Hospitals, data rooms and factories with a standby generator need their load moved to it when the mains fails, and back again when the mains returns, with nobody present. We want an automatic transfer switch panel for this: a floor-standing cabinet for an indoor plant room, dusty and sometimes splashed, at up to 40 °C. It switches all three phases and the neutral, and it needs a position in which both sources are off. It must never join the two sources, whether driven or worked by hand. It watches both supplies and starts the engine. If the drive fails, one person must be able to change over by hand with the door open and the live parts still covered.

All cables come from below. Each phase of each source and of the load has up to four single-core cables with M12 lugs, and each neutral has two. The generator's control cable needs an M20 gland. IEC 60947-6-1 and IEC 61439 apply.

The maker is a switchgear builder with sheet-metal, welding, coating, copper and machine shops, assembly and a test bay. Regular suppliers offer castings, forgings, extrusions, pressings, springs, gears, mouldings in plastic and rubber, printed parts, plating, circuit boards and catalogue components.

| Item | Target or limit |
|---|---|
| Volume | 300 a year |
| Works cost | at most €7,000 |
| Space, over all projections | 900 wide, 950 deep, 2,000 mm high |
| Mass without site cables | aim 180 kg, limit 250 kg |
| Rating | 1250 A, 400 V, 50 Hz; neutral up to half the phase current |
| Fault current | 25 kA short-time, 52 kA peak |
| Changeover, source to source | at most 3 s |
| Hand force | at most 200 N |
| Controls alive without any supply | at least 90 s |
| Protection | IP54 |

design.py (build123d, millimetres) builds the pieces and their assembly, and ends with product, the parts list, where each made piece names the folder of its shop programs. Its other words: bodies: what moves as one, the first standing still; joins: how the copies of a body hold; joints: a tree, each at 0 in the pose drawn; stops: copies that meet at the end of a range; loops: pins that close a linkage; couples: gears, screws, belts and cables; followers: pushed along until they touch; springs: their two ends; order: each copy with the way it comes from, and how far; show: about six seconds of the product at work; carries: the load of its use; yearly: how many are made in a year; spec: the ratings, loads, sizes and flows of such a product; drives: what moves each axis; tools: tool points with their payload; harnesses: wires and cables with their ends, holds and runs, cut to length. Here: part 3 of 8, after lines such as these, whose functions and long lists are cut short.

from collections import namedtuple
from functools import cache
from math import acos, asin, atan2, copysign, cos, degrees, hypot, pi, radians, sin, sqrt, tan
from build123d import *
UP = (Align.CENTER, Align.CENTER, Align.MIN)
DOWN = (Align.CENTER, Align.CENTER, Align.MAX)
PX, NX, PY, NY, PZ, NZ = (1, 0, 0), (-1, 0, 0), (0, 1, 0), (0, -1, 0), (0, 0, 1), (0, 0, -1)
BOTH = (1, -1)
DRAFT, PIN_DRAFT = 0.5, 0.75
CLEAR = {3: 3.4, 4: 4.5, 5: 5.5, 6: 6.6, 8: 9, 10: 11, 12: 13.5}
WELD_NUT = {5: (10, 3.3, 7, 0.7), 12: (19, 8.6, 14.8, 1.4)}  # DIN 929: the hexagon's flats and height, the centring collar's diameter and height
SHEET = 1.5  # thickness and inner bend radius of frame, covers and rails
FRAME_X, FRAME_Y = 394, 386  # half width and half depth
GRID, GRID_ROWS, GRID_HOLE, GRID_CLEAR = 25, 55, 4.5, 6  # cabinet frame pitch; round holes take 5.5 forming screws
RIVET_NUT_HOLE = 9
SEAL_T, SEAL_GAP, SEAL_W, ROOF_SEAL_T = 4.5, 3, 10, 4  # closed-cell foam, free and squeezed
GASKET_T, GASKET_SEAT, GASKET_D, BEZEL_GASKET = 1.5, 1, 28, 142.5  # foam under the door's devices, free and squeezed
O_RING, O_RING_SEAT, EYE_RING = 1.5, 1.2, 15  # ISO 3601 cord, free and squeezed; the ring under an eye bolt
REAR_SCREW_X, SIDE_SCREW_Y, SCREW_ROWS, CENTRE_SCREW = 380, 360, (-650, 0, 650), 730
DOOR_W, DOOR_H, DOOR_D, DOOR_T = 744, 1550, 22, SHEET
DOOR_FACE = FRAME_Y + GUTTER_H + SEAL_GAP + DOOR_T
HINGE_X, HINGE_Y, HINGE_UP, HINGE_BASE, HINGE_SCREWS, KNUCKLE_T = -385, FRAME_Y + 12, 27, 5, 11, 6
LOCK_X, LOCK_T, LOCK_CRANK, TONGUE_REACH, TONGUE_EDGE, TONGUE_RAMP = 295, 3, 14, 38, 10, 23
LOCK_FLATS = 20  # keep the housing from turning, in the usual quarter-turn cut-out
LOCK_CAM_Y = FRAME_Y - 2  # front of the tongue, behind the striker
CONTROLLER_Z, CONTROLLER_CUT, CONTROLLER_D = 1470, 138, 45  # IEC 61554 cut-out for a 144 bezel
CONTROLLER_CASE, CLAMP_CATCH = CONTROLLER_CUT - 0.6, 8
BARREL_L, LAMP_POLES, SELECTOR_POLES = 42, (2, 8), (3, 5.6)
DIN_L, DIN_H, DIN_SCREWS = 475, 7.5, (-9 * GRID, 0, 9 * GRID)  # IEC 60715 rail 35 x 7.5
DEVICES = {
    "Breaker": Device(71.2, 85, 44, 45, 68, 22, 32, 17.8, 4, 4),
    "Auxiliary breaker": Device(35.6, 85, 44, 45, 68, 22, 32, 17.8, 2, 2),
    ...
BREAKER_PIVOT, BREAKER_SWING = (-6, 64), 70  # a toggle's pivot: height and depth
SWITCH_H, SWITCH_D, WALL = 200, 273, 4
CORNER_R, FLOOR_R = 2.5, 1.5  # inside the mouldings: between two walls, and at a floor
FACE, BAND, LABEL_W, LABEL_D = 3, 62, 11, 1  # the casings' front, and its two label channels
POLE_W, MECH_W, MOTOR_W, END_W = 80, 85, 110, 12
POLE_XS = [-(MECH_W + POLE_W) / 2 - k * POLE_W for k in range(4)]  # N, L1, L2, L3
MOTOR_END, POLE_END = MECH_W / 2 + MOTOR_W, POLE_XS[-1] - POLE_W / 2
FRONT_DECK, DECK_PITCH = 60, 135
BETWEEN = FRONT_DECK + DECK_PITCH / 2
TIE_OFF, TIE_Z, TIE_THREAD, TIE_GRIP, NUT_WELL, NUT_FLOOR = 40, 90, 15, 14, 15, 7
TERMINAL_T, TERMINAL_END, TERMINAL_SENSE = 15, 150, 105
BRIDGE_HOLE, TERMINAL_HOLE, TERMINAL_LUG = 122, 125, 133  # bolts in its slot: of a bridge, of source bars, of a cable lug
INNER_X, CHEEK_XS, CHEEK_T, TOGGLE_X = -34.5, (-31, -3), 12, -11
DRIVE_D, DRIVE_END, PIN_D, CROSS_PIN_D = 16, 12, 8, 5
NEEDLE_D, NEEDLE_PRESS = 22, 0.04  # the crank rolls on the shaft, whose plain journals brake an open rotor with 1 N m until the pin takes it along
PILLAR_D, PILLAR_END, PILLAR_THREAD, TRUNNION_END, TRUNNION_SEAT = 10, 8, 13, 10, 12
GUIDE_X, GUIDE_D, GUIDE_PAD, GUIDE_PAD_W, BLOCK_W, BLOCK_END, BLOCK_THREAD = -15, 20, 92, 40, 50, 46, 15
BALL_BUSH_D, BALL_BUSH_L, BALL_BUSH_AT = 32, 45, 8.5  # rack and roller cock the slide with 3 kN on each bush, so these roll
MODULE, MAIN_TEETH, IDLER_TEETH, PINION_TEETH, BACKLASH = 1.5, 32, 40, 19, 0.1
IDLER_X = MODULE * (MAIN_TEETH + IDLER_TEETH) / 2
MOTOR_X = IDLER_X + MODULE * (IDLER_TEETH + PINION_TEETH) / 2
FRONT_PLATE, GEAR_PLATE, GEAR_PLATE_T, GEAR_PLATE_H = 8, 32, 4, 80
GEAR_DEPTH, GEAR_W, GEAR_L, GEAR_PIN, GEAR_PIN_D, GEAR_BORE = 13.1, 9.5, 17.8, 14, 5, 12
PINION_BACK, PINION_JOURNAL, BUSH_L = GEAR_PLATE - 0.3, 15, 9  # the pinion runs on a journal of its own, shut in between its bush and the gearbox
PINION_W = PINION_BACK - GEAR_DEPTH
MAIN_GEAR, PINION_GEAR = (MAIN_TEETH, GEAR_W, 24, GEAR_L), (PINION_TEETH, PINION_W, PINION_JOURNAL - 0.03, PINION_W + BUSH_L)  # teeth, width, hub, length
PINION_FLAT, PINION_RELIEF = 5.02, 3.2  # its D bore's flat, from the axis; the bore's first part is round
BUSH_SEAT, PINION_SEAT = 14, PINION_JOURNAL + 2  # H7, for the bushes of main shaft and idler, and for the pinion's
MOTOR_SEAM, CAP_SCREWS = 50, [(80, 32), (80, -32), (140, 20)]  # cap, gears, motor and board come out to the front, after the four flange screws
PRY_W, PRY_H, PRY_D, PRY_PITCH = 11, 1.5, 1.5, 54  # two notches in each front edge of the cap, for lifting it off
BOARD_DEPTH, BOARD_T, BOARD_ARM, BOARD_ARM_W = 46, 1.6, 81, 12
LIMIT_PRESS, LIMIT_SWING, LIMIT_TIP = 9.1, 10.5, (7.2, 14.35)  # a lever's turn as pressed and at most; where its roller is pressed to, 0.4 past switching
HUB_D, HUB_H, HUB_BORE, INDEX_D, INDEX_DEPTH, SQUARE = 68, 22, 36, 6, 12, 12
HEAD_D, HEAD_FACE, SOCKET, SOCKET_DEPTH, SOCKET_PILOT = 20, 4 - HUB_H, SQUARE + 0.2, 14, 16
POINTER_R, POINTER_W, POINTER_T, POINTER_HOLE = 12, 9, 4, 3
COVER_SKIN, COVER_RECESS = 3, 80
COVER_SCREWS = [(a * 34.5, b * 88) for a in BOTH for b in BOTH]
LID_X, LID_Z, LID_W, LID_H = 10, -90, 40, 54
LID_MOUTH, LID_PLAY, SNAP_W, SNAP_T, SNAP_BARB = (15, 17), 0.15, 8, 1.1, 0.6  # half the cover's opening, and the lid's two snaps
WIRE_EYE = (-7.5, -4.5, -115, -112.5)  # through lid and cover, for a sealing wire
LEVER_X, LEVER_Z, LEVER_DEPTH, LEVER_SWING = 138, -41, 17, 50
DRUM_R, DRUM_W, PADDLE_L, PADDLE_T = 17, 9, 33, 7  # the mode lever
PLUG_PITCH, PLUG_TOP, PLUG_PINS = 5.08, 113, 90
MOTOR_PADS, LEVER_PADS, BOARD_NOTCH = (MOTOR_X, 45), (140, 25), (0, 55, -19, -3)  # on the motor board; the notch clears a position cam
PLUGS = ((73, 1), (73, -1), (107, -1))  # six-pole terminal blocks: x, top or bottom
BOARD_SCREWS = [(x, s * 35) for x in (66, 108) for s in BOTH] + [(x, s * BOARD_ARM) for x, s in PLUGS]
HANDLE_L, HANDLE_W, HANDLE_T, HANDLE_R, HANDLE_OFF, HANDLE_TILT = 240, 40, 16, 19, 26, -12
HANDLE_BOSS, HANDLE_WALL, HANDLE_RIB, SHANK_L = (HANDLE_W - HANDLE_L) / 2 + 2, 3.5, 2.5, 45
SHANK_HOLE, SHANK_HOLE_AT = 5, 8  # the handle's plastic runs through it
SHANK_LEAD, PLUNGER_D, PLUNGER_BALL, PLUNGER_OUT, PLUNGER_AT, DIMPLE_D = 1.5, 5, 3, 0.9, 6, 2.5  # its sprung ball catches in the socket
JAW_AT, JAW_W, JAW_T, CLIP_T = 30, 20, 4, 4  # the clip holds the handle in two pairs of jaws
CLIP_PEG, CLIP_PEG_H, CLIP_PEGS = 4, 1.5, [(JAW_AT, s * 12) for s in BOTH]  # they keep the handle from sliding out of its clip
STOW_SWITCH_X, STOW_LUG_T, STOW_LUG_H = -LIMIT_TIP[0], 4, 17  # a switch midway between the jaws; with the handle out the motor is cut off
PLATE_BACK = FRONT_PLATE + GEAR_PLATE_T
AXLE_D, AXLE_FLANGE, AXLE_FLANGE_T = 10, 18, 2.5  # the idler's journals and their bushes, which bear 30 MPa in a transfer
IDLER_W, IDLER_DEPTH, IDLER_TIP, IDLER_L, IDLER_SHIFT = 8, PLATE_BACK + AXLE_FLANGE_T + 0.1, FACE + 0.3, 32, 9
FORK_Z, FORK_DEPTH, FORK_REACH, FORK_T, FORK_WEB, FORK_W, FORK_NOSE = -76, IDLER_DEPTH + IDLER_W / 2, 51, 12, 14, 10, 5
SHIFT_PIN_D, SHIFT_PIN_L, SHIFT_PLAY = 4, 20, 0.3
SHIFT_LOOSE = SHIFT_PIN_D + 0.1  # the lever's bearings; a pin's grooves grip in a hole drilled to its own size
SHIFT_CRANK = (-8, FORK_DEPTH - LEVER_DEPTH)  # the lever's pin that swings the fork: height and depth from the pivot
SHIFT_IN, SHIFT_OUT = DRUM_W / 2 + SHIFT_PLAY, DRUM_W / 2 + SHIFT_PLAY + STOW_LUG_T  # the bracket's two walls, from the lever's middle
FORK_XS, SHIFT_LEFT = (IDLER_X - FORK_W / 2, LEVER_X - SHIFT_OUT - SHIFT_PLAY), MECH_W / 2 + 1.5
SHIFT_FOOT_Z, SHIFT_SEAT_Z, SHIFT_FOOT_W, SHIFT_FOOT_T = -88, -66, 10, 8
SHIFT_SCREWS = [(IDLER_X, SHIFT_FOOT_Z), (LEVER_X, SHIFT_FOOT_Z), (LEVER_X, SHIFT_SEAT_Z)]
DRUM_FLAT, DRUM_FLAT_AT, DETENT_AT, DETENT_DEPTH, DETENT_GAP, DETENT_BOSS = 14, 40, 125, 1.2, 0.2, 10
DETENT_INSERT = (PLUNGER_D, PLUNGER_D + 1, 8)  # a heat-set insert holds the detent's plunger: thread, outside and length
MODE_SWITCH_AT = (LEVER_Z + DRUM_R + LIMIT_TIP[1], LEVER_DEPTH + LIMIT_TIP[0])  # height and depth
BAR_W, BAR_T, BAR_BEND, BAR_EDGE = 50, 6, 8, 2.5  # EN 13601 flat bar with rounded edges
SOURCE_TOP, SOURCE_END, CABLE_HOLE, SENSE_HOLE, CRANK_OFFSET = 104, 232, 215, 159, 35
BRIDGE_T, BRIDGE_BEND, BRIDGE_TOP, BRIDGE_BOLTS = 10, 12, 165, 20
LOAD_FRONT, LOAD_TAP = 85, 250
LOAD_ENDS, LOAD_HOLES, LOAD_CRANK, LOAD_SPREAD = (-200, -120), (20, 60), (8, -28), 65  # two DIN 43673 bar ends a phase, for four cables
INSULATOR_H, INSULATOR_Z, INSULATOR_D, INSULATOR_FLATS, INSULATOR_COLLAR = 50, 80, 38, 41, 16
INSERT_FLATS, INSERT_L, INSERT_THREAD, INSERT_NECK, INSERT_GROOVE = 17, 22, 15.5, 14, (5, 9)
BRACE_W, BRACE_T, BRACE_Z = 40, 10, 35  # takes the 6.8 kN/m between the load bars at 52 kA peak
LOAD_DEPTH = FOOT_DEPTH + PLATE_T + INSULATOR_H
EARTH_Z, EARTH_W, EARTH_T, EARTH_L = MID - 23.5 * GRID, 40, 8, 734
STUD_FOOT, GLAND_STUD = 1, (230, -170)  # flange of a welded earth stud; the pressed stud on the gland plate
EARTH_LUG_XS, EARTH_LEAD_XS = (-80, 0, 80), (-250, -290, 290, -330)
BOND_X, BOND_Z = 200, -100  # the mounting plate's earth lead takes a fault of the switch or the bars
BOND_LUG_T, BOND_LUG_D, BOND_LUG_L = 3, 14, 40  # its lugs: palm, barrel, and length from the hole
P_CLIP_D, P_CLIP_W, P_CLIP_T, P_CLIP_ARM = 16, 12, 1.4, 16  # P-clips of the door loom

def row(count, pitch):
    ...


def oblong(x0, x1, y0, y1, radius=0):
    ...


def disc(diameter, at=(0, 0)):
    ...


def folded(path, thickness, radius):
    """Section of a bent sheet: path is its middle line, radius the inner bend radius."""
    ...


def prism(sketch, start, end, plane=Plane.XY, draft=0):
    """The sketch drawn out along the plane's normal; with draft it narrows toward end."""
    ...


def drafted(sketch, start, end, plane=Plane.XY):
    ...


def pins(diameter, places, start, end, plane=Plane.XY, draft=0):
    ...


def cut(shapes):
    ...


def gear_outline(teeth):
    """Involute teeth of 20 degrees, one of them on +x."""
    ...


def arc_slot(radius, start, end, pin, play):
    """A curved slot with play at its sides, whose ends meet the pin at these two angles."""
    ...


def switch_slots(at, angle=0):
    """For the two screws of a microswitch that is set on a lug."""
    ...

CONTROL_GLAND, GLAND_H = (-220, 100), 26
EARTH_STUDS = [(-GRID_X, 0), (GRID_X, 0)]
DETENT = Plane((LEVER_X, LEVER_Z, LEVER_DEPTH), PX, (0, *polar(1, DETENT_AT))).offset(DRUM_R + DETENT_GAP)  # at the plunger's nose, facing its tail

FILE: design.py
def make_gear_pillar():
    with BuildPart() as pillar:
        Cylinder(PILLAR_D / 2, GEAR_PLATE - PLATE_BACK, align=UP)
        chamfer(pillar.edges().filter_by(GeomType.CIRCLE), 0.3)
        Hole(2.5)
    return pillar.part


def gear(teeth, width, hub, length):
    with BuildPart() as wheel:
        add(prism(gear_outline(teeth), 0, width))
        Cylinder(hub / 2, length, align=UP)
        Hole(GEAR_BORE / 2)
    return wheel.part


def make_main_gear():
    with BuildPart() as wheel:
        add(gear(*MAIN_GEAR))
        cut(pins(GEAR_PIN_D, [(0, GEAR_PIN)], -15, 15, Plane.XZ))
    return wheel.part


def idler_axle():
    with BuildPart() as axle:
        with Locations((0, 0, IDLER_TIP - IDLER_DEPTH)):
            Cylinder((AXLE_D - 0.06) / 2, IDLER_L, align=UP)
        chamfer(axle.edges().filter_by(GeomType.CIRCLE), 0.3)
    return axle.part


def make_idler_gear():  # in one piece with its axle, which turns and slides in two bushes
    with BuildPart() as wheel:
        add([prism(gear_outline(IDLER_TEETH), 0, IDLER_W), idler_axle()])
    return wheel.part


def make_idler_bush():
    """Its flange stands on z = 0, and its body is pressed into a plate."""
    with BuildPart() as bush:
        Cylinder((BUSH_SEAT + 0.04) / 2, GEAR_PLATE_T, align=DOWN)
        chamfer(bush.edges().sort_by(Axis.Z)[0], 0.3)
        Cylinder(AXLE_FLANGE / 2, AXLE_FLANGE_T, align=UP)
        Hole(AXLE_D / 2)
    return bush.part


def make_pinion():  # its D bore takes the torque, and its hub is the journal
    with BuildPart() as pinion:
        add(gear(*PINION_GEAR))
        add(prism(oblong(PINION_FLAT, GEAR_BORE / 2 + 0.2, -3.6, 3.6), PINION_RELIEF, PINION_W + BUSH_L))
    return pinion.part


def make_mode_lever():
    """About its pivot, as it stands for automatic. Flat."""
    with BuildPart() as lever:
        with BuildSketch(Plane.YZ):
            Circle(DRUM_R)
            with PolarLocations(0, 1, LEVER_SWING / 2):
                add(oblong(-PADDLE_T / 2, PADDLE_T / 2, -PADDLE_L, 0, 3))
            with PolarLocations(DRUM_FLAT, 1, DRUM_FLAT_AT):
                Rectangle(DRUM_R, 2 * DRUM_R, align=(Align.MIN, Align.CENTER), mode=Mode.SUBTRACT)
            with PolarLocations(DRUM_R, 2, DETENT_AT, LEVER_SWING, endpoint=True):
                RegularPolygon(DETENT_DEPTH, 4, mode=Mode.SUBTRACT)
            with Locations((0, 0), SHIFT_CRANK):
                Circle(SHIFT_PIN_D / 2, mode=Mode.SUBTRACT)
        extrude(amount=DRUM_W / 2, both=True)
    return lever.part


def make_shift_fork():
    """Swings about x: its jaw straddles the idler, and the lever's pin runs in the slot of its other arm."""
    half, nose, throat = FORK_T / 2, (IDLER_W + FORK_NOSE) / 2 + 0.2, FORK_REACH - 9
    with BuildPart() as fork:
        with BuildSketch(Plane.YZ.offset(FORK_XS[0])):
            add([disc(FORK_T), oblong(0, FORK_WEB, -half, half)])
        extrude(amount=FORK_XS[1] - FORK_XS[0])
        with BuildSketch(Plane.YZ.offset(FORK_XS[0])):
            side = [(0, half), (throat - 12, half), (throat - 4, nose + FORK_NOSE / 2), (FORK_REACH, nose + FORK_NOSE / 2), (FORK_REACH, half), (throat, half)]
            Polygon(*[(y, -z) for y, z in side], *reversed(side), align=None)
            add([disc(FORK_NOSE, (FORK_REACH, s * nose)) for s in BOTH])
        extrude(amount=FORK_W)
        with BuildSketch(Plane.YZ.offset(FORK_XS[1])):
            add(oblong(0, LEVER_Z - FORK_Z, -half, half))
            SlotCenterPoint((LEVER_Z - FORK_Z, 0), (LEVER_Z + SHIFT_CRANK[0] - FORK_Z - 1, 0), SHIFT_PIN_D + SHIFT_PLAY, mode=Mode.SUBTRACT)
        extrude(amount=-half)
        for end, s in zip(FORK_XS, BOTH):
            cut(pins(SHIFT_PIN_D, [(0, 0)], end, end + s * (SHIFT_PIN_L - 2), Plane.YZ))
    return fork.part


def make_detent_insert():
    with BuildPart() as insert:
        Cylinder(DETENT_INSERT[1] / 2, DETENT_INSERT[2], align=DOWN)
        Hole(PLUNGER_D / 2)
    return insert.part


def make_shift_bracket():
    """Carries mode lever, fork, detent and mode switch behind the front plate; the ends of its curved slot stop the lever."""
    pivot, fork, bottom = (LEVER_Z, LEVER_DEPTH), (FORK_Z, FORK_DEPTH), SHIFT_FOOT_Z - SHIFT_FOOT_W / 2
    left, right, crank = LEVER_X - SHIFT_OUT, LEVER_X + SHIFT_OUT, degrees(atan2(*SHIFT_CRANK[::-1]))
    with BuildPart() as bracket:
        add([prism(oblong(start, right, z - SHIFT_FOOT_W / 2, z + SHIFT_FOOT_W / 2), PLATE_BACK, PLATE_BACK + SHIFT_FOOT_T)
             for start, z in ((SHIFT_LEFT, SHIFT_FOOT_Z), (left, SHIFT_SEAT_Z))])
        add(prism(oblong(bottom, FORK_Z + FORK_T / 2, PLATE_BACK, FORK_DEPTH + FORK_T / 2), SHIFT_LEFT, FORK_XS[0] - SHIFT_PLAY, Plane.YZ))
        with BuildSketch(Plane.YZ.offset(left)):
            add([oblong(bottom, LEVER_Z + 8, PLATE_BACK, GEAR_PLATE - 2), oblong(SHIFT_SEAT_Z, LEVER_Z - 2, PLATE_BACK, GEAR_PLATE + 5)])
            with Locations(pivot):
                cut(arc_slot(hypot(*SHIFT_CRANK), crank - LEVER_SWING, crank, SHIFT_PIN_D, SHIFT_PLAY))
        extrude(amount=STOW_LUG_T)
        with BuildSketch(Plane.YZ.offset(right)):
            add(oblong(SHIFT_SEAT_Z - SHIFT_FOOT_W / 2, MODE_SWITCH_AT[0] + 6, PLATE_BACK, GEAR_PLATE + 5))
            cut(switch_slots(MODE_SWITCH_AT, 90))
        extrude(amount=-STOW_LUG_T)
        with BuildSketch(Plane.YZ.offset(left)):  # the detent's boss bridges the walls
            with Locations(Location(pivot, DETENT_AT)):
                add(oblong(DRUM_R + DETENT_GAP + 0.3, DRUM_R + DETENT_GAP + DETENT_BOSS, -DETENT_BOSS / 2, DETENT_BOSS / 2))
        extrude(amount=right - left)
        cut(pins(DETENT_INSERT[1], [(0, 0)], 0, SQUARE, DETENT))
        cut(prism(oblong(SHIFT_LEFT, SHIFT_LEFT + 2.5, bottom, 6 - TIE_Z), PLATE_BACK, GEAR_PLATE))  # passes a screw head on the side plate
        cut(pins(SHIFT_LOOSE, [pivot], left, right, Plane.YZ) + pins(SHIFT_PIN_D + SHIFT_PLAY, [fork], SHIFT_LEFT, right, Plane.YZ))
        cut(pins(CLEAR[4], SHIFT_SCREWS, PLATE_BACK, PLATE_BACK + SHIFT_FOOT_T))
    return bracket.part


def make_main_shaft():
    """Its head has the handle's square socket and the pointer that shows the position."""
    with BuildPart() as shaft:
        add(prism(disc(GEAR_BORE - 0.03), 0, GEAR_PLATE + GEAR_PLATE_T + 3))
        chamfer(shaft.edges().sort_by(Axis.Z)[-1], 0.6)
        add(prism(disc(HEAD_D), HEAD_FACE, FRONT_PLATE - 4.1))
        with BuildSketch(Plane.XY.offset(HEAD_FACE)):
            Circle(HEAD_D / 2)
            SlotCenterPoint((POINTER_R / 2, 0), (POINTER_R, 0), POINTER_W)
            fillet([v for v in vertices() if 0 < v.X < HEAD_D / 2], 4.5)
        extrude(amount=POINTER_T)
        with Locations((0, 0, HEAD_FACE)):
            Box(SOCKET, SOCKET, SOCKET_DEPTH, align=UP, mode=Mode.SUBTRACT)
            Cylinder(SQUARE / 2, SOCKET_PILOT, align=UP, mode=Mode.SUBTRACT)  # room for the broach's chips
        cut(pins(POINTER_HOLE, [(POINTER_R + 0.5, 0)], HEAD_FACE, HEAD_FACE + POINTER_T))
        cut(pins(GEAR_PIN_D, [(0, GEAR_DEPTH + GEAR_PIN)], -10, 10, Plane.XZ))
        for plane in (Plane.XZ, Plane.YZ):  # for the handle's ball
            cut(pins(DIMPLE_D, [(0, HEAD_FACE + SOCKET_DEPTH - PLUNGER_AT)], -HEAD_D, HEAD_D, plane))
    return shaft.part


def make_motor_board():
    with BuildPart() as board:
        with BuildSketch():
            add(oblong(MECH_W / 2 + 5, MOTOR_END - 4, -TIE_Z, TIE_Z))
            for s in BOTH:
                row = [x for x, side in PLUGS if side == s]
                add(oblong(min(row) - 16, max(row) + 16, 0, s * SWITCH_H / 2))
            cut(oblong(*BOARD_NOTCH))
            fillet(vertices(), 1)
            with Locations((MOTOR_X, 0)):
                Circle(29.5, mode=Mode.SUBTRACT)
            with Locations(*BOARD_SCREWS):
                Circle(1.6, mode=Mode.SUBTRACT)
        extrude(amount=BOARD_T)
    return board.part


def mechanism_outline():
    half = MECH_W / 2 - 0.2
    with BuildSketch() as outline:
        with BuildLine():
            Polyline((half, -SWITCH_H / 2 - 2), (half, SWITCH_H / 2), (-half, SWITCH_H / 2), (-half, -SWITCH_H / 2 - 2))
            ThreePointArc((-half, -SWITCH_H / 2 - 2), (0, LID_Z - LID_H / 2 - 1), (half, -SWITCH_H / 2 - 2))
        make_face()
    return outline.sketch


def make_mechanism_cover():
    half, skin, index = MECH_W / 2 - 0.2, COVER_SKIN, (HUB_BORE / 2 + 0.5, 0)
    with BuildPart() as cover:
        add(drafted(mechanism_outline(), FRONT_PLATE, FACE))
        cut([drafted(oblong(-MECH_W, MECH_W, s * BAND, s * (BAND - LABEL_W)), FACE, FACE + LABEL_D) for s in BOTH])
        cut(drafted(oblong(skin - half, half - skin, -COVER_RECESS, COVER_RECESS), FRONT_PLATE, FACE + skin))
        fillet(cover.edges().filter_by_position(Axis.Z, FACE + skin - 0.01, FACE + skin + 0.01), FLOOR_R)
        add(prism(disc(HUB_D), FACE, -HUB_H, draft=7))
        fillet(cover.edges(Select.LAST).filter_by(GeomType.CIRCLE), 1.5)
        cut(prism(disc(HUB_D - 2 * skin), FACE + skin, skin - HUB_H, draft=7))
        add(prism(disc(HUB_BORE + 2 * skin + 0.5), skin - HUB_H, FACE + skin, draft=1))
        add(prism(disc(INDEX_D + 2 * skin, index), skin - HUB_H, skin + INDEX_DEPTH - HUB_H, draft=1))
        fillet(cover.edges().filter_by_position(Axis.Z, skin - HUB_H - 0.01, skin - HUB_H + 0.01), FLOOR_R)
        cut(prism(disc(HUB_BORE), -HUB_H, FRONT_PLATE, draft=1))
        cut(prism(disc(INDEX_D, index), -HUB_H, INDEX_DEPTH - HUB_H, draft=1))  # index notch of position I
        cut([drafted(opening, FACE, FRONT_PLATE) for opening in (oblong(2, 6, 38, 46), oblong(*WIRE_EYE))])
        cut(drafted(oblong(LID_X - LID_MOUTH[0], LID_X + LID_MOUTH[0], LID_Z - LID_MOUTH[1], LID_Z + LID_MOUTH[1]), FACE, FRONT_PLATE))
        cut(pins(10, COVER_SCREWS, FACE, 6, draft=DRAFT) + pins(CLEAR[4], COVER_SCREWS, 6, FRONT_PLATE))
    return cover.part


def make_service_lid():
    """Its rim enters the mechanism cover, and two ramped barbs catch behind that; z = 0 lies on the cover."""
    (x, y), catch = (half - LID_PLAY for half in LID_MOUTH), FRONT_PLATE - FACE
    with BuildPart() as lid:
        with BuildSketch(mode=Mode.PRIVATE) as outline:
            Rectangle(LID_W, LID_H)
            with Locations((-LID_X, -LID_Z)):  # its lower edge follows the cover's
                add(mechanism_outline(), mode=Mode.INTERSECT)
                cut(oblong(*WIRE_EYE))
        add(prism(outline.sketch, 0, -2))
        add(drafted(oblong(-x, x, -y, y), 0, 4))
        cut(drafted(oblong(1.3 - x, x - 1.3, 1.3 - y, y - 1.3, 1), 4, 0))
        fillet(lid.edges(Select.LAST).group_by(Axis.Z)[0], 0.4)
        cut(drafted(oblong(-LID_W, LID_W, -SNAP_W / 2 - 1.5, SNAP_W / 2 + 1.5), 4, 0))
        with BuildSketch(Plane.XZ, Plane.XZ.rotated((0, 0, 180))):
            with Locations((x, 0)):
                Polygon((-SNAP_T - 0.1, 0), (0, 0), (0, catch), (SNAP_BARB, catch + SNAP_BARB), (-0.1, catch + 2.5), (-SNAP_T, catch + 2.5), align=None)
        extrude(amount=SNAP_W / 2 + 0.5, both=True)
        cut([drafted(oblong(-LID_W, LID_W, s * SNAP_W / 2, s * (SNAP_W / 2 + 1)), catch + 2.5, 0) for s in BOTH])
        cut(prism(oblong(-12, -4, -15, -12), -2, 0))  # slot for a screwdriver
        cut(prism(oblong(-10, -7.5, 11, 13.5), -2, 0))
        add(drafted(oblong(-11.5, -4.5, -22, -16), -2, -3.5))  # finger grip
    return lid.part


def make_motor_cap():
    """The front of the motor's casing, screwed to the front plate under the fascia."""
    inside, root = SWITCH_H / 2 - WALL, FACE + COVER_SKIN
    with BuildPart() as cap:
        add([drafted(oblong(MECH_W / 2 + 0.2, MOTOR_END - 0.2, -SWITCH_H / 2, SWITCH_H / 2), root, end) for end in (FACE, MOTOR_SEAM - 0.5)])
        cut(drafted(oblong(0, 2 * MOTOR_END, -inside, inside), MOTOR_SEAM, root))
        fillet([e for e in cap.edges().filter_by(Axis.X) if abs(e.center().Z - root) < 0.01 and abs(e.center().Y) < inside], FLOOR_R)
        for s in BOTH:  # notches for the board's terminal blocks
            xs = [x + end * (3 * PLUG_PITCH + 2) for x, side in PLUGS if side == s for end in BOTH]
            cut(drafted(oblong(min(xs), max(xs), s * TIE_Z, s * SWITCH_H), MOTOR_SEAM, BOARD_DEPTH - 17))
        for x in ((MECH_W / 2 + MOTOR_END) / 2 + off for off in row(2, PRY_PITCH)):
            cut([drafted(oblong(x - PRY_W / 2, x + PRY_W / 2, s * (SWITCH_H / 2 - PRY_H), s * SWITCH_H), FACE, FACE + PRY_D) for s in BOTH])
        cut(drafted(oblong(LEVER_X - 5.5, LEVER_X + 5.5, LEVER_Z - 18, LEVER_Z + 18, 1), FACE, FRONT_PLATE))
        add(pins(14, CAP_SCREWS, root, FRONT_PLATE, draft=PIN_DRAFT))
        cut(pins(8.4, CAP_SCREWS, FACE, root, draft=PIN_DRAFT) + pins(CLEAR[4], CAP_SCREWS, FACE, FRONT_PLATE)
            + pins(PINION_SEAT + 2, [(MOTOR_X, 0)], FACE, FRONT_PLATE, draft=PIN_DRAFT)
            + pins(AXLE_D + 2, [(IDLER_X, 0)], FACE, FRONT_PLATE, draft=PIN_DRAFT))
    return cap.part


def make_motor_fascia():
    with BuildPart() as fascia:
        with BuildSketch():
            add(oblong(0.3, MOTOR_W - 0.3, -BAND, BAND, 1))
            cut(oblong(LEVER_X - MECH_W / 2 - 5.2, LEVER_X - MECH_W / 2 + 5.2, LEVER_Z - 16, LEVER_Z + 16, 1))
        extrude(amount=-FACE)
    return fascia.part

def make_handle():
    """A ribbed shell along x, its back on z = 0; the boss is moulded round the square shank."""
    with BuildPart() as handle:
        add(prism(oblong(-HANDLE_L / 2, HANDLE_L / 2, -HANDLE_W / 2, HANDLE_W / 2, HANDLE_R), HANDLE_T, 0, draft=1))
        fillet(handle.edges().group_by(Axis.Z)[0], 5)
        with BuildSketch(Plane.XY.offset(HANDLE_T)):
            RectangleRounded(HANDLE_L - 2 * HANDLE_WALL, HANDLE_W - 2 * HANDLE_WALL, HANDLE_R - HANDLE_WALL)
        extrude(amount=HANDLE_WALL - HANDLE_T, taper=1, mode=Mode.SUBTRACT)
        add(drafted(oblong(2 - HANDLE_L / 2, HANDLE_L / 2 - 2, -HANDLE_RIB / 2, HANDLE_RIB / 2), HANDLE_WALL, HANDLE_T - 1))
        with BuildSketch(Plane.XY.offset(HANDLE_WALL)):
            with Locations((HANDLE_BOSS, 0)):
                RectangleRounded(SQUARE + 8, SQUARE + 8, 3)
        extrude(amount=2 * HANDLE_T - HANDLE_WALL, taper=1)
        fillet(handle.edges().filter_by_position(Axis.Z, HANDLE_WALL - 0.01, HANDLE_WALL + 0.01), 1.2)
        with Locations((HANDLE_BOSS, 0, HANDLE_WALL)):
            cut(make_handle_shank())
        cut(pins(CLIP_PEG + 0.4, CLIP_PEGS, 0, CLIP_PEG_H + 0.2, draft=PIN_DRAFT))
    return handle.part


def make_handle_shank():
    with BuildPart() as shank:
        Box(SQUARE, SQUARE, SHANK_L, align=UP)
        chamfer(shank.edges().group_by(Axis.Z)[-1], SHANK_LEAD)
        cut(pins(SHANK_HOLE, [(0, SHANK_HOLE_AT)], -SQUARE, SQUARE, Plane.YZ) + pins(PLUNGER_D, [(0, SHANK_L - PLUNGER_AT)], -SQUARE, SQUARE, Plane.YZ))
    return shank.part


def make_handle_clip():
    """Its barbs are ramped both ways, so that a pull frees the handle; the handle switch is set in the slots of its lug."""
    grip, top = HANDLE_W / 2 + 0.05, HANDLE_OFF + HANDLE_T + 0.05
    half = [(grip + JAW_T, 0), (grip + JAW_T, top + 4), (grip + 0.8, top + 4), (grip - 0.8, top + 1.3), (grip - 0.8, top + 0.8), (grip, top),
            (grip, HANDLE_OFF), (grip - 11, HANDLE_OFF), (grip - 11, HANDLE_OFF - 2.5), (grip, HANDLE_OFF - 2.5), (grip, CLIP_T)]
    with BuildPart() as clip:
        with BuildSketch(*[Plane.YZ.offset(s * JAW_AT) for s in BOTH]):
            Polygon(*half, *[(-y, z) for y, z in reversed(half)], align=None)
        extrude(amount=JAW_W / 2, both=True)
        add(pins(CLIP_PEG, CLIP_PEGS, HANDLE_OFF, HANDLE_OFF + CLIP_PEG_H))
        add([prism(oblong(JAW_W / 2 - JAW_AT, JAW_AT - JAW_W / 2, LIMIT_T / 2, edge), 0, high)
             for edge, high in ((grip + JAW_T, CLIP_T), (LIMIT_T / 2 + STOW_LUG_T, STOW_LUG_H))])
        cut(prism(switch_slots((STOW_SWITCH_X, HANDLE_OFF - LIMIT_TIP[1])), 0, -grip, Plane.XZ))
        cut(pins(CLEAR[4], [(s * JAW_AT, 0) for s in BOTH], 0, CLIP_T))
    return clip.part


# ==== Copper. z is the depth and y the height above the switch's shaft.

BRIDGE_LEG = (DECK_PITCH - TERMINAL_T - BRIDGE_T) / 2
BRIDGE_PATH = [(y, s * BRIDGE_LEG) for s in (-1, 1) for y in (BRIDGE_TOP - BRIDGE_T / 2, SOURCE_TOP)[::s]]
CRANK_PATH = [(-SOURCE_TOP, BAR_T / 2), (-TERMINAL_END - 6, BAR_T / 2), (-TERMINAL_END - 36, BAR_T / 2 + CRANK_OFFSET), (-SOURCE_END, BAR_T / 2 + CRANK_OFFSET)]
INSERT_SEATS = [Rot(angle, 0, 0) * Pos(0, 0, INSULATOR_H / 2 - INSERT_L) for angle in (180, 0)]
BRACE_HOLES = [(x, 0) for x in row(len(POLE_XS), POLE_W)]


def load_path(layer):
    """Back over the mounting plate and down behind it, where the outer bar steps back and ends higher."""
    top, back = (at + (layer + 0.5) * BAR_T for at in (BRIDGE_TOP, LOAD_DEPTH))
    step = [(LOAD_CRANK[0], back), (LOAD_CRANK[1], back + LOAD_SPREAD)] * layer
    return [(top, LOAD_FRONT), (top, back), *step, (LOAD_ENDS[layer], back + layer * LOAD_SPREAD)]


def bar(path, thickness=BAR_T, radius=BAR_BEND):
    """Flat bar, bent along its middle line with that inner radius."""
    with BuildPart() as copper:
        with BuildLine(Plane.YZ) as middle:
            FilletPolyline(*path, radius=radius + thickness / 2)
        with BuildSketch(Plane(middle.wire() @ 0, PX, middle.wire() % 0)):
            RectangleRounded(BAR_W, thickness, BAR_EDGE)
        sweep()
    return copper.part


def make_source_bar():
    with BuildPart() as flat:
        add(prism(oblong(-BAR_W / 2, BAR_W / 2, 0, BAR_T, BAR_EDGE), SOURCE_TOP, SOURCE_END, Plane.XZ))
        cut(pins(CLEAR[12], [(0, -TERMINAL_HOLE), (0, -CABLE_HOLE)], 0, BAR_T))  # for M12 cable lugs
        cut(pins(4, [(0, -SENSE_HOLE)], 0, BAR_T))
    return flat.part


def make_cranked_bar():
    with BuildPart() as cranked:
        add(bar(CRANK_PATH))
        cut(pins(CLEAR[12], [(0, -TERMINAL_HOLE), (0, -CABLE_HOLE)], 0, BAR_T + CRANK_OFFSET))
    return cranked.part


def make_bridge():
    """Joins the top terminals of both decks; z = 0 lies between them."""
    with BuildPart() as bridge:
        add(bar(BRIDGE_PATH, BRIDGE_T, BRIDGE_BEND))
        cut(pins(CLEAR[12], [(0, BRIDGE_HOLE)], -DECK_PITCH, DECK_PITCH))
        cut(pins(CLEAR[10], [(0, s * BRIDGE_BOLTS) for s in BOTH], -BRIDGE_TOP, BRIDGE_T - BRIDGE_TOP, Plane.XZ))
    return bridge.part


def load_bar(layer):
    with BuildPart() as load:
        add(bar(load_path(layer), radius=BAR_BEND + layer * BAR_T))
        cut(pins(CLEAR[10], [(0, BETWEEN + s * BRIDGE_BOLTS) for s in BOTH], -BRIDGE_TOP, -BRIDGE_TOP - 2 * BAR_T, Plane.XZ))
        cut(pins(4, [(0, LOAD_TAP)], -BRIDGE_TOP, -BRIDGE_TOP - 2 * BAR_T, Plane.XZ))  # for an auxiliary lead
        cut(pins(CLEAR[10], [(0, INSULATOR_Z), (0, BRACE_Z)], LOAD_DEPTH, LOAD_DEPTH + 2 * BAR_T))
        cut(pins(CLEAR[12], [(0, LOAD_ENDS[layer] + up) for up in LOAD_HOLES], LOAD_DEPTH, LOAD_DEPTH + 2 * BAR_T + LOAD_SPREAD))
    return load.part


def make_inner_load_bar():
    return load_bar(0)


def make_outer_load_bar():
    return load_bar(1)


def make_insulator_insert(hollow=True):
    """The hexagon keeps it from turning in the moulding, and the groove from pulling out."""
    with BuildPart() as insert:
        extrude(hexagon(INSERT_FLATS), INSERT_L)
        with BuildSketch(Plane.XZ):
            add(oblong(INSERT_NECK / 2, INSERT_FLATS, *INSERT_GROOVE))
        revolve(axis=Axis.Z, mode=Mode.SUBTRACT)
        if hollow:
            with Locations((0, 0, INSERT_L)):
                Hole(5, INSERT_THREAD)
    return insert.part


def make_insulator():
    """Stands about its middle, where a collar takes a spanner; an insert lies flush in each end."""
    with BuildPart() as post:
        with BuildSketch():
            Circle(INSULATOR_D / 2)
        extrude(amount=INSULATOR_H / 2, taper=3)
        fillet(post.edges().sort_by(Axis.Z)[-1], 1.5)
        with BuildSketch():
            RegularPolygon(INSULATOR_FLATS / 2, 8, major_radius=False)
        extrude(amount=INSULATOR_COLLAR / 2, taper=1)
        mirror(about=Plane.XY)
        with Locations(*INSERT_SEATS):
            cut(make_insulator_insert(hollow=False))
    return post.part


def make_bar_brace():
    with BuildPart() as brace:
        Box(POLE_XS[0] - POLE_XS[-1] + BAR_W, BRACE_W, BRACE_T, align=UP)
        cut(pins(CLEAR[10], BRACE_HOLES, 0, BRACE_T))
    return brace.part


def make_earth_bar():
    with BuildPart() as earth:
        add(prism(oblong(-EARTH_W / 2, EARTH_W / 2, 0, EARTH_T, BAR_EDGE), -EARTH_L / 2, EARTH_L / 2, Plane.YZ))
        cut(pins(CLEAR[8] + 1, EARTH_STUDS, 0, EARTH_T) + pins(8, [(BOND_X, 0)], 0, EARTH_T))
        cut(pins(CLEAR[12], [(x, 0) for x in EARTH_LUG_XS], 0, EARTH_T) + pins(6, [(x, 0) for x in EARTH_LEAD_XS], 0, EARTH_T))
    return earth.part


# ==== Bought parts. A screw's origin is the face that bears on the work, its shank points to -z.

HEX = {6: (10, 4, 5.2), 8: (13, 5.3, 6.8), 10: (16, 6.4, 8.4), 12: (18, 7.5, 10.8)}  # across flats, head, nut
PAN = {2.9: (5.5, 2.4), 3: (5.6, 2.4), 4: (8, 3.1), 4.2: (8, 3.5), 5.5: (10.4, 4.5), 6: (12, 4.6)}  # head across, high
BUTTON = {4: (7.6, 2.2), 5: (9.5, 2.75), 6: (10.5, 3.3)}
WAVE_WASHER, THIN_NUT = (4.3, 9, 0.5), (5, 8, 2.5)  # DIN 137 M4, pressed flat; ISO 4035 M5
WASHER = {2: (2.2, 5, 0.3), 3: (3.2, 7, 0.5), 5: (5.3, 10, 1), 6: (6.4, 12, 1.6), 8: (8.4, 16, 1.6), 10: (10.5, 20, 2), 12: (13, 24, 2.5)}


def hexagon(flats):
    with BuildSketch() as shape:
        RegularPolygon(flats / 2, 6, major_radius=False)
    return shape.sketch


def hex_head(flats, height):
    with BuildPart() as head:
        Cylinder(0.58 * flats, height, align=UP)
        chamfer(head.edges().sort_by(Axis.Z)[-1], 0.09 * flats)
        extrude(hexagon(flats), height, mode=Mode.INTERSECT)
    return head.part


@cache
def make_hex_bolt(size, length):
    with BuildPart() as bolt:
        add(hex_head(*HEX[size][:2]))
        Cylinder(size / 2, length, align=DOWN)
    return bolt.part


@cache
def make_nut(size, flats=None, height=None):
    with BuildPart() as nut:
        add(hex_head(flats or HEX[size][0], height or HEX[size][2]))
        Hole(size / 2)
    return nut.part


def make_weld_nut(size):  # DIN 929, its projections welded down
    flats, height, collar, spigot = WELD_NUT[size]
    with BuildPart() as nut:
        add(hex_head(flats, height))
        Cylinder(collar / 2, spigot, align=DOWN)
        Hole(size / 2)
    return nut.part


@cache
def make_lock_nut(size):  # ISO 7040
    flats, _, height = HEX[size]
    with BuildPart() as nut:
        add(hex_head(flats, height))
        with Locations((0, 0, height)):
            Cone(0.47 * flats, 0.4 * flats, 0.3 * size, align=UP)
        Hole(size / 2)
    return nut.part


@cache
def make_ring(bore, outside, thickness):
    with BuildPart() as ring:
        Cylinder(outside / 2, thickness, align=UP)
        Hole(bore / 2)
    return ring.part


def make_o_ring(bore):
    with BuildPart() as cord:
        Torus((bore + O_RING) / 2, O_RING / 2)
    return cord.part


def gasket_seat():
    """The groove under the bezel of a 22 mm device."""
    return make_ring(22, GASKET_D + 0.2, GASKET_SEAT)


@cache
def make_pin(diameter, length):
    with BuildPart() as pin:
        Cylinder(diameter / 2, abs(length), align=UP if length > 0 else DOWN)
        chamfer(pin.edges().filter_by(GeomType.CIRCLE), 0.5)
    return pin.part


@cache
def make_pan_screw(size, length):
    across, high = PAN[size]
    with BuildPart() as screw:
        Cylinder(across / 2, high, align=UP)
        fillet(screw.edges().sort_by(Axis.Z)[-1], 0.55 * high)
        with Locations((0, 0, high)), PolarLocations(0, 2, angular_range=180):
            Box(0.5 * across, 0.12 * across, high, mode=Mode.SUBTRACT)
        Cylinder(size / 2, length, align=DOWN)
    return screw.part


@cache
def make_socket_screw(size, length, across, high, rounding=0.1):
    with BuildPart() as screw:
        Cylinder(across / 2, high, align=UP)
        fillet(screw.edges().sort_by(Axis.Z)[-1], rounding * high)
        cut(prism(hexagon(0.7 * size), 0.45 * high, high))
        Cylinder(size / 2, length, align=DOWN)
    return screw.part


def make_button_screw(size, length):
    return make_socket_screw(size, length, *BUTTON[size], 0.8)


@cache
def make_sunk_screw(size, length):
    with BuildPart() as screw:
        Cone(size / 2, 1.12 * size, 0.62 * size, align=DOWN)
        Cylinder(size / 2, length, align=DOWN)
        cut(prism(hexagon(0.6 * size), -0.44 * size, 0))
    return screw.part


def make_shoulder_screw():  # DIN 923 M5 x 5
    with BuildPart() as screw:
        add([prism(disc(5), -7, 0), prism(disc(7), 0, 5), prism(disc(11), 5, 7.7)])
        cut(prism(oblong(-0.6, 0.6, -6, 6), 6.4, 7.7))
    return screw.part


def make_rivet_nut():
    with BuildPart() as nut:
        Cylinder(6, SEAL_GAP, align=UP)
        Cylinder(RIVET_NUT_HOLE / 2, 15.5, align=DOWN)
        add(prism(disc(RIVET_NUT_HOLE + 3), -SHEET, -SHEET - 2))  # the bulge that setting leaves behind the sheet
        cut(prism(disc(6), -14, SEAL_GAP))
    return nut.part


def make_weld_stud(size, length):
    with BuildPart() as stud:
        Cylinder(size + 1, STUD_FOOT, align=UP)
        Cylinder(size / 2, length, align=UP)
    return stud.part


def make_eye_bolt():  # DIN 580 M12
    with BuildPart() as bolt:
        Cylinder(6, 20.5, align=DOWN)
        Cylinder(15, 4.5, align=UP)
        with Locations((0, 0, 4.5)):
            Cone(14.7, 3.4, 5.5, align=UP)
        with Locations(Location((0, 0, 27.5), (90, 0, 0))):
            Torus(21, 5.5)
    return bolt.part


@cache
def make_bush(bore, length):
    """Flanged plain bush: the flange stands on z = 0."""
    with BuildPart() as bush:
        Cylinder(bore / 2 + 4, 1, align=UP)
        Cylinder(bore / 2 + 1, length - 1, align=DOWN)
        Hole(bore / 2 + 0.025)
    return bush.part


def make_needle_bearing():  # cup and needles as one
    with BuildPart() as bearing:
        Cylinder(NEEDLE_D / 2, CHEEK_T, align=UP)
        chamfer(bearing.edges().filter_by(GeomType.CIRCLE), 0.6)
        Hole(DRIVE_D / 2 + 0.01)
    return bearing.part


def make_ball_bush():  # sleeve and balls as one
    with BuildPart() as bush:
        Cylinder(BALL_BUSH_D / 2 - 0.02, BALL_BUSH_L, align=UP)
        chamfer(bush.edges().filter_by(GeomType.CIRCLE), 0.8)
        Hole(GUIDE_D / 2 + 0.01)
    return bush.part


def make_plunger_ball():
    with BuildPart() as ball:
        with Locations((0, 0, PLUNGER_OUT - PLUNGER_BALL / 2)):
            Sphere(PLUNGER_BALL / 2)
    return ball.part


def make_ball_plunger():
    with BuildPart() as body:
        Cylinder(PLUNGER_D / 2, SQUARE, align=DOWN)
        chamfer(body.edges().filter_by(GeomType.CIRCLE), 0.4)
        cut([prism(disc(PLUNGER_BALL - 0.06), -0.2, 0), prism(disc(PLUNGER_BALL + 0.1), -7, -0.2)])  # a rolled lip keeps the ball on its spring
        cut(prism(oblong(-PLUNGER_D, PLUNGER_D, -0.4, 0.4), -SQUARE, 0.9 - SQUARE))
    return body.part


def make_hinge_leaf():
    """About the hinge's axis; its lip hooks round the post's corner."""
    base, screw = FRAME_Y - HINGE_Y, (-REAR_SCREW_X - HINGE_X, -HINGE_UP)
    with BuildPart() as leaf:
        add(prism(oblong(-12, 12.5, base, base + HINGE_BASE), -HINGE_UP - 9, 17))
        add(prism(oblong(-12, -FRAME_X - HINGE_X, base - 7, base), -HINGE_UP - 9, 17))
        for s in BOTH:
            add([prism(disc(13), s * 8.05, s * 17), prism(oblong(-5, 5, base, 0), s * 8.05, s * 17)])
        Cylinder(3, 34)
        cut(pins(CLEAR[6], [screw], 0, -base, Plane.XZ) + pins(12.4, [screw], -base - SEAL_GAP, -base, Plane.XZ))
    return leaf.part


def make_hinge_knuckle():
    edge = -DOOR_W / 2 - HINGE_X
    with BuildPart() as knuckle:
        Cylinder(6.5, 16)
        add([prism(oblong(0, edge, -4, 4), -8, 8), prism(oblong(edge - KNUCKLE_T, edge, -4.5, 4.5), -17, 17)])
        Hole(3.05)
        cut(pins(5, [(0, s * HINGE_SCREWS) for s in BOTH], edge - KNUCKLE_T, edge, Plane.YZ))
    return knuckle.part


def make_lock_housing():
    with BuildPart() as housing:
        Cylinder(16, 6, align=UP)
        chamfer(housing.edges().sort_by(Axis.Z)[-1], 1.5)
        Cylinder(11, DOOR_FACE - LOCK_CAM_Y - 0.2, align=DOWN)
        with GridLocations(2 * LOCK_FLATS, 0, 2, 1):
            Box(LOCK_FLATS, LOCK_FLATS, DOOR_FACE - LOCK_CAM_Y, align=DOWN, mode=Mode.SUBTRACT)
        Hole(7.05)
        cut(gasket_seat())
    return housing.part


def make_lock_handle():
    reach = DOOR_FACE - LOCK_CAM_Y
    with BuildPart() as handle:
        add(prism(oblong(-9, 9, -45, 45, 8), 15, 25))
        fillet(handle.edges().group_by(Axis.Z)[-1], 2)
        add([prism(disc(26), 6.1, 25), prism(disc(14), -reach, 7), prism(oblong(-4, 4, -4, 4), -reach - LOCK_T + 0.2, 0)])
        cut([prism(oblong(-1, 1, -4, 4), 20, 25), prism(disc(5), -reach - LOCK_T, 10 - reach)])  # keyway, and the cam's screw
    return handle.part


def screw_well(diameter, at, head, face):
    """The room over a terminal's slotted screw, from its head up to the case's face."""
    x, y = at
    return [prism(disc(diameter, at), head, face), prism(oblong(x - 0.4 * diameter, x + 0.4 * diameter, y - 0.4, y + 0.4), head - 1, head)]


def make_controller_gasket(thickness=GASKET_T):
    with BuildPart() as gasket:
        with BuildSketch():
            RectangleRounded(BEZEL_GASKET, BEZEL_GASKET, 3)
            Rectangle(CONTROLLER_CASE, CONTROLLER_CASE, mode=Mode.SUBTRACT)
        extrude(amount=thickness)
    return gasket.part


def make_controller():
    with BuildPart() as case:
        extrude(oblong(-72, 72, -72, 72, 4), 10)
        chamfer(case.edges().group_by(Axis.Z)[-1], 1.5)
        cut(prism(oblong(-52, 52, 0, 55, 2), 9.2, 10))  # display
        add(pins(14, [(x, -35) for x in row(4, 30)], 10, 11))  # keys
        Box(CONTROLLER_CASE, CONTROLLER_CASE, CONTROLLER_D, align=DOWN)
        cut(make_controller_gasket(GASKET_SEAT))
        with Locations((0, 0, -DOOR_T - CLAMP_CATCH)), PolarLocations(CONTROLLER_CASE / 2, 4):  # grooves for the clamp's barbs
            Box(1.6, 32, 3.5, align=UP, mode=Mode.SUBTRACT)
        with BuildSketch(Plane.XY.offset(-CONTROLLER_D)):  # vents
            with Locations((0, 40)), GridLocations(6, 0, 11, 1):
                SlotOverall(30, 2.5, rotation=90)
        extrude(amount=2, mode=Mode.SUBTRACT)
    return case.part


def make_controller_plug(poles, pitch):
    """Stands on the controller's back; the wires enter at y = 0, from +y."""
    with BuildPart() as plug:
        extrude(oblong(-poles * pitch / 2, poles * pitch / 2, -15, 0), 14)
        chamfer(plug.edges().filter_by(Axis.X).group_by(Axis.Z)[-1], 1.5)
        for x in row(poles, pitch):
            cut([prism(oblong(x - 1.9, x + 1.9, -8, 0), 3, 7), *screw_well(3.6, (x, -5), 11, 14)])
    return plug.part


def make_controller_clamp():
    """Pushed over the case until it lies on the door; then a barb on each side catches."""
    with BuildPart() as clamp:
        with BuildSketch():
            RectangleRounded(CONTROLLER_CASE + 7, CONTROLLER_CASE + 7, 3)
            Rectangle(CONTROLLER_CASE, CONTROLLER_CASE, mode=Mode.SUBTRACT)
        extrude(amount=-10)
        with BuildSketch(*[Plane.XZ.rotated((0, 0, angle)) for angle in (0, 90, 180, 270)]):
            with Locations((CONTROLLER_CASE / 2, -CLAMP_CATCH)):
                Polygon((0, 0), (0, 3), (-0.6, 1), (-0.6, 0), align=None)
        extrude(amount=15, both=True)
    return clamp.part


def barrel(poles, pitch):
    """What a 22 mm device has behind its bezel: the thread, and terminals that open toward +y."""
    with BuildPart() as body:
        Cylinder(11, BARREL_L - 14, align=DOWN)
        Box(18, 12, BARREL_L, align=DOWN)
        for x in row(poles, pitch):
            cut([prism(oblong(x - 2, x + 2, -2, 6), 4 - BARREL_L, 8 - BARREL_L), prism(disc(4.4, (x, 0)), -BARREL_L, 2 - BARREL_L)])
    return body.part


@cache
def make_lamp():
    with BuildPart() as lamp:
        Cylinder(13.5, 12, align=UP)
        fillet(lamp.edges().sort_by(Axis.Z)[-1], 3.6)
        Cylinder(15, 3, align=UP)
        add(barrel(*LAMP_POLES))
        cut(gasket_seat())
    return lamp.part


def make_selector_body():
    with BuildPart() as body:
        Cylinder(15, 9, align=UP)
        chamfer(body.edges().sort_by(Axis.Z)[-1], 1.5)
        add(barrel(*SELECTOR_POLES))
        add(prism(oblong(-1.5, 1.5, 0, 12.7), -1.2, 0))  # key in the hole's notch
        cut([prism(disc(23.2), 3, 9), gasket_seat()])
    return body.part


def make_selector_knob():
    with BuildPart() as knob:
        add([prism(disc(23), 3.1, 10), prism(oblong(-4, 4, -11, 11, 3.5), 10, 25)])
        fillet(knob.edges().group_by(Axis.Z)[-1], 1)
    return knob.part


def make_cable_gland():  # fitted from inside, where a spanner reaches it
    with BuildPart() as gland:
        Cylinder(11.5, GLAND_H, align=UP)
        fillet(gland.edges().sort_by(Axis.Z)[-1], 4)
        add([prism(disc(28), 0, 2), prism(hexagon(24), 2, 6), prism(hexagon(24), 10, 20)])
        Cylinder(10, 10, align=DOWN)
        Hole(4.5)
        cut(make_ring(20, 20 + 3 * O_RING, O_RING_SEAT))
    return gland.part


def make_gland_plug():  # shuts the gland until the generator's control cable is laid
    with BuildPart() as plug:
        Cylinder(6, 2.5, align=UP)
        Cylinder(4.52, 16, align=DOWN)  # a push fit in the gland's insert
        chamfer([plug.edges().sort_by(Axis.Z)[k] for k in (0, -1)], 0.8)
    return plug.part


def make_din_rail():
    lip = DIN_H - 0.5
    with BuildPart() as rail:
        add(prism(folded([(-17.5, lip), (-13, lip), (-13, 0.5), (13, 0.5), (13, lip), (17.5, lip)], 1, 0.8), -DIN_L / 2, DIN_L / 2, Plane.YZ))
        with BuildSketch():
            with GridLocations(GRID, 0, DIN_L // GRID, 1):
                SlotOverall(15, 5.3)
        extrude(amount=1, mode=Mode.SUBTRACT)
    return rail.part


@cache
def make_rail_device(kind):
    """A case on an IEC 60715 DIN foot, z = 0 on the rail's lips, with wire mouths at top and bottom."""
    wide = min(8, 0.7 * kind.pitch)
    with BuildPart() as device:
        with BuildSketch(Plane.YZ):
            add([oblong(-kind.height / 2, kind.height / 2, -5.5, kind.shoulder), oblong(-kind.nose / 2, kind.nose / 2, 0, kind.depth)])
            fillet(vertices(), 1.5)
            cut([oblong(-16, 16, -5.5, 0), oblong(-17.6, 17.6, -1.2, 0)])
        extrude(amount=kind.width / 2, both=True)
        for s, poles in zip(BOTH, (kind.top, kind.bottom)):
            for x in row(poles, kind.pitch):
                mouth = oblong(x - wide / 2, x + wide / 2, s * (kind.height / 2 - 9), s * kind.height)
                cut([prism(mouth, kind.mouth - 4, kind.mouth + 4), *screw_well(wide, (x, s * kind.screw), kind.shoulder - 4, kind.depth)])
    return device.part


def make_breaker(kind):
    poles = row(kind.top, kind.pitch)
    with BuildPart() as breaker:
        add(make_rail_device(kind))
        for x in poles:
            cut(prism(disc(14.4, BREAKER_PIVOT), x - 4.6, x + 4.6, Plane.YZ))
        add(prism(disc(3, BREAKER_PIVOT), poles[0] - 5, poles[-1] + 5, Plane.YZ))
        with BuildSketch(*[Plane.YZ.offset(x) for x in row(kind.top - 1, kind.pitch)]):  # joints between the poles
            add(oblong(-kind.height, kind.height, 0, kind.depth))
            cut([oblong(1 - high / 2, high / 2 - 1, 0, deep - 1) for high, deep in ((kind.height, kind.shoulder), (kind.nose, kind.depth))])
        extrude(amount=0.25, both=True, mode=Mode.SUBTRACT)
    return breaker.part


def make_breaker_toggle(kind):
    """About its pivot, pointing to +z: a lever for each pole under one bar."""
    with BuildPart() as toggle:
        with BuildSketch(*[Plane.YZ.offset(x) for x in row(kind.top, kind.pitch)]):
            Circle(7)
            add(oblong(-2.5, 2.5, 0, 14))
            Circle(1.55, mode=Mode.SUBTRACT)
        extrude(amount=4.5, both=True)
        add(prism(oblong(-3, 3, 12, 18, 1.5), 1 - kind.width / 2, kind.width / 2 - 1, Plane.YZ))
    return toggle.part


def make_power_supply(kind):
    with BuildPart() as supply:
        add(make_rail_device(kind))
        with Locations((0, 0, 44)), GridLocations(17, kind.height, 2, 2), Locations(*[(0, 0, z) for z in row(12, 6)]):  # vents
            Box(14, 4, 3, mode=Mode.SUBTRACT)
        cut(screw_well(5, (8, 30), kind.depth - 2, kind.depth))  # voltage trimmer
        add(prism(disc(3, (-8, 30)), kind.depth, kind.depth + 0.5))  # lamp
    return supply.part


def make_end_stop():
    kind = DEVICES["End stop"]
    with BuildPart() as stop:
        add(make_rail_device(kind))
        cut(screw_well(5.5, (0, 0), kind.depth - 5, kind.depth))
    return stop.part


def make_duct(width, height, length, slots, holes, gaps=()):
    """Slotted trunking along y, its floor on z = 0; at each gap (wall, y) two fingers are broken out."""
    pitch, slot = slots
    with BuildPart() as duct:
        Box(width, length, height - SHEET, align=UP)
        cut(prism(oblong(SHEET - width / 2, width / 2 - SHEET, -length, length), SHEET, height))
        with Locations((0, 0, 7)):
            with GridLocations(0, pitch, 1, round(length / pitch) - 1):
                Box(2 * width, slot, height, align=UP, mode=Mode.SUBTRACT)
            for wall, y in gaps:
                with Locations((wall * width / 2, pitch * round(y / pitch))):
                    Box(width, 2 * pitch + slot, height, align=UP, mode=Mode.SUBTRACT)
        cut(pins(GRID_CLEAR, [(0, y) for y in holes], 0, SHEET))
    return duct.part


def make_duct_lid(width, height, length):
    with BuildPart() as lid:
        add(prism(oblong(-width / 2 - 1, width / 2 + 1, -length / 2, length / 2), height - 7, height))
        cut(prism(oblong(-width / 2, width / 2, -length, length), 0, height - SHEET))
    return lid.part


def make_tie_mount():
    with BuildPart() as mount:
        Box(19, 19, 1.5, align=UP)
        Box(9, 4, 4.5, align=UP)
        cut(prism(oblong(-2, 2, -6, 6), 1.5, 3.2))
    return mount.part


def make_loom_clip():
    """A P-clip about its screw; the loom runs along y, on the -x side."""
    loop = (-P_CLIP_ARM, P_CLIP_D / 2 + P_CLIP_T)
    with BuildPart() as clip:
        with BuildSketch(Plane.XZ):
            add([disc(P_CLIP_D + 2 * P_CLIP_T, loop), oblong(-P_CLIP_ARM, P_CLIP_W / 2, 0, 2 * P_CLIP_T)])
            cut(disc(P_CLIP_D, loop))
        extrude(amount=P_CLIP_W / 2, both=True)
        fillet(clip.edges().filter_by(Axis.Z).group_by(Axis.X)[-1], 0.4 * P_CLIP_W)
        Hole(3.2)
    return clip.part


def make_bond_lug():
    """About its hole; the barrel, crimped solid on its lead, points toward -y."""
    with BuildPart() as lug:
        extrude(oblong(-10, 10, -20, 10, 4), BOND_LUG_T)
        add(prism(disc(BOND_LUG_D, (0, BOND_LUG_D / 2)), 14, BOND_LUG_L, Plane.XZ))
        cut(prism(disc(8.4), 0, BOND_LUG_T))
    return lug.part


def make_board_spacer():
    with BuildPart() as spacer:
        extrude(hexagon(5.5), 10)
        Cylinder(1.5, 4, align=DOWN)
        cut(prism(disc(3), 3, 10))
    return spacer.part


def make_terminal_block():  # the plug pulls off its header
    """Header with its plug, on the board's face z = 0; the wires enter at y = 0, from +y."""
    poles = row(6, PLUG_PITCH)
    with BuildPart() as block:
        add([prism(oblong(-15.5, 15.5, -25, 0), 0, -8.5), prism(oblong(-15.5, 15.5, -11, 0), 0, -15)])
        cut([prism(oblong(x - 1.9, x + 1.9, -8, 0), -3, -7) for x in poles] + pins(3.6, [(x, -4) for x in poles], -15, -12))
    return block.part


@cache
def make_spring_pin(diameter, length, wall):
    with BuildPart() as pin:
        Cylinder(diameter / 2, length, align=DOWN)
        chamfer(pin.edges().filter_by(GeomType.CIRCLE), wall, wall / 2)
        Hole(diameter / 2 - wall)
        cut(prism(oblong(-0.06 * diameter, 0.06 * diameter, -diameter, 0), -length, 0))
    return pin.part


# ==== Catalogue units

GEARMOTOR_D = 56  # gearbox diameter
GEARMOTOR_MOTOR = 52  # motor diameter
GEARMOTOR_GEAR = 73  # gearbox length, longer with each stage
GEARMOTOR_CAN = 110  # motor length behind it
GEARMOTOR_SHAFT = 12  # shaft diameter
GEARMOTOR_FLAT = 11  # shaft thickness at the flat
GEARMOTOR_CUT = 25  # length of the flat
GEARMOTOR_E = 32  # shaft length from the front face
GEARMOTOR_BOSS = 32  # centring boss diameter
GEARMOTOR_BH = 4  # centring boss height
GEARMOTOR_PCD = 44  # bolt circle
GEARMOTOR_N = 4  # tapped holes
GEARMOTOR_MS = 5  # thread of the holes
GEARMOTOR_DEEP = 10  # depth of the holes


def make_gearmotor_gearbox():
    with BuildPart() as box:
        with Locations((0, 0, -GEARMOTOR_GEAR / 2)):
            Cylinder(GEARMOTOR_D / 2, GEARMOTOR_GEAR)
        chamfer(box.edges(), 0.4)
        with BuildSketch(Plane.XY.offset(-GEARMOTOR_DEEP - 1), Plane.XY.offset(2 - GEARMOTOR_GEAR)):
            Circle(GEARMOTOR_D / 2)
            Circle(GEARMOTOR_D / 2 - 0.4, mode=Mode.SUBTRACT)
        extrude(amount=0.5, mode=Mode.SUBTRACT)  # joints of front cover, ring gear and motor flange
        with Locations((0, 0, GEARMOTOR_BH / 2)):
            Cylinder(GEARMOTOR_BOSS / 2, GEARMOTOR_BH)
        with PolarLocations(GEARMOTOR_PCD / 2, GEARMOTOR_N, 45):
            Cylinder(GEARMOTOR_MS / 2, 2 * GEARMOTOR_DEEP, mode=Mode.SUBTRACT)
        Cylinder(GEARMOTOR_SHAFT / 2 + 0.1, 2 * GEARMOTOR_DEEP, mode=Mode.SUBTRACT)
    return box.part
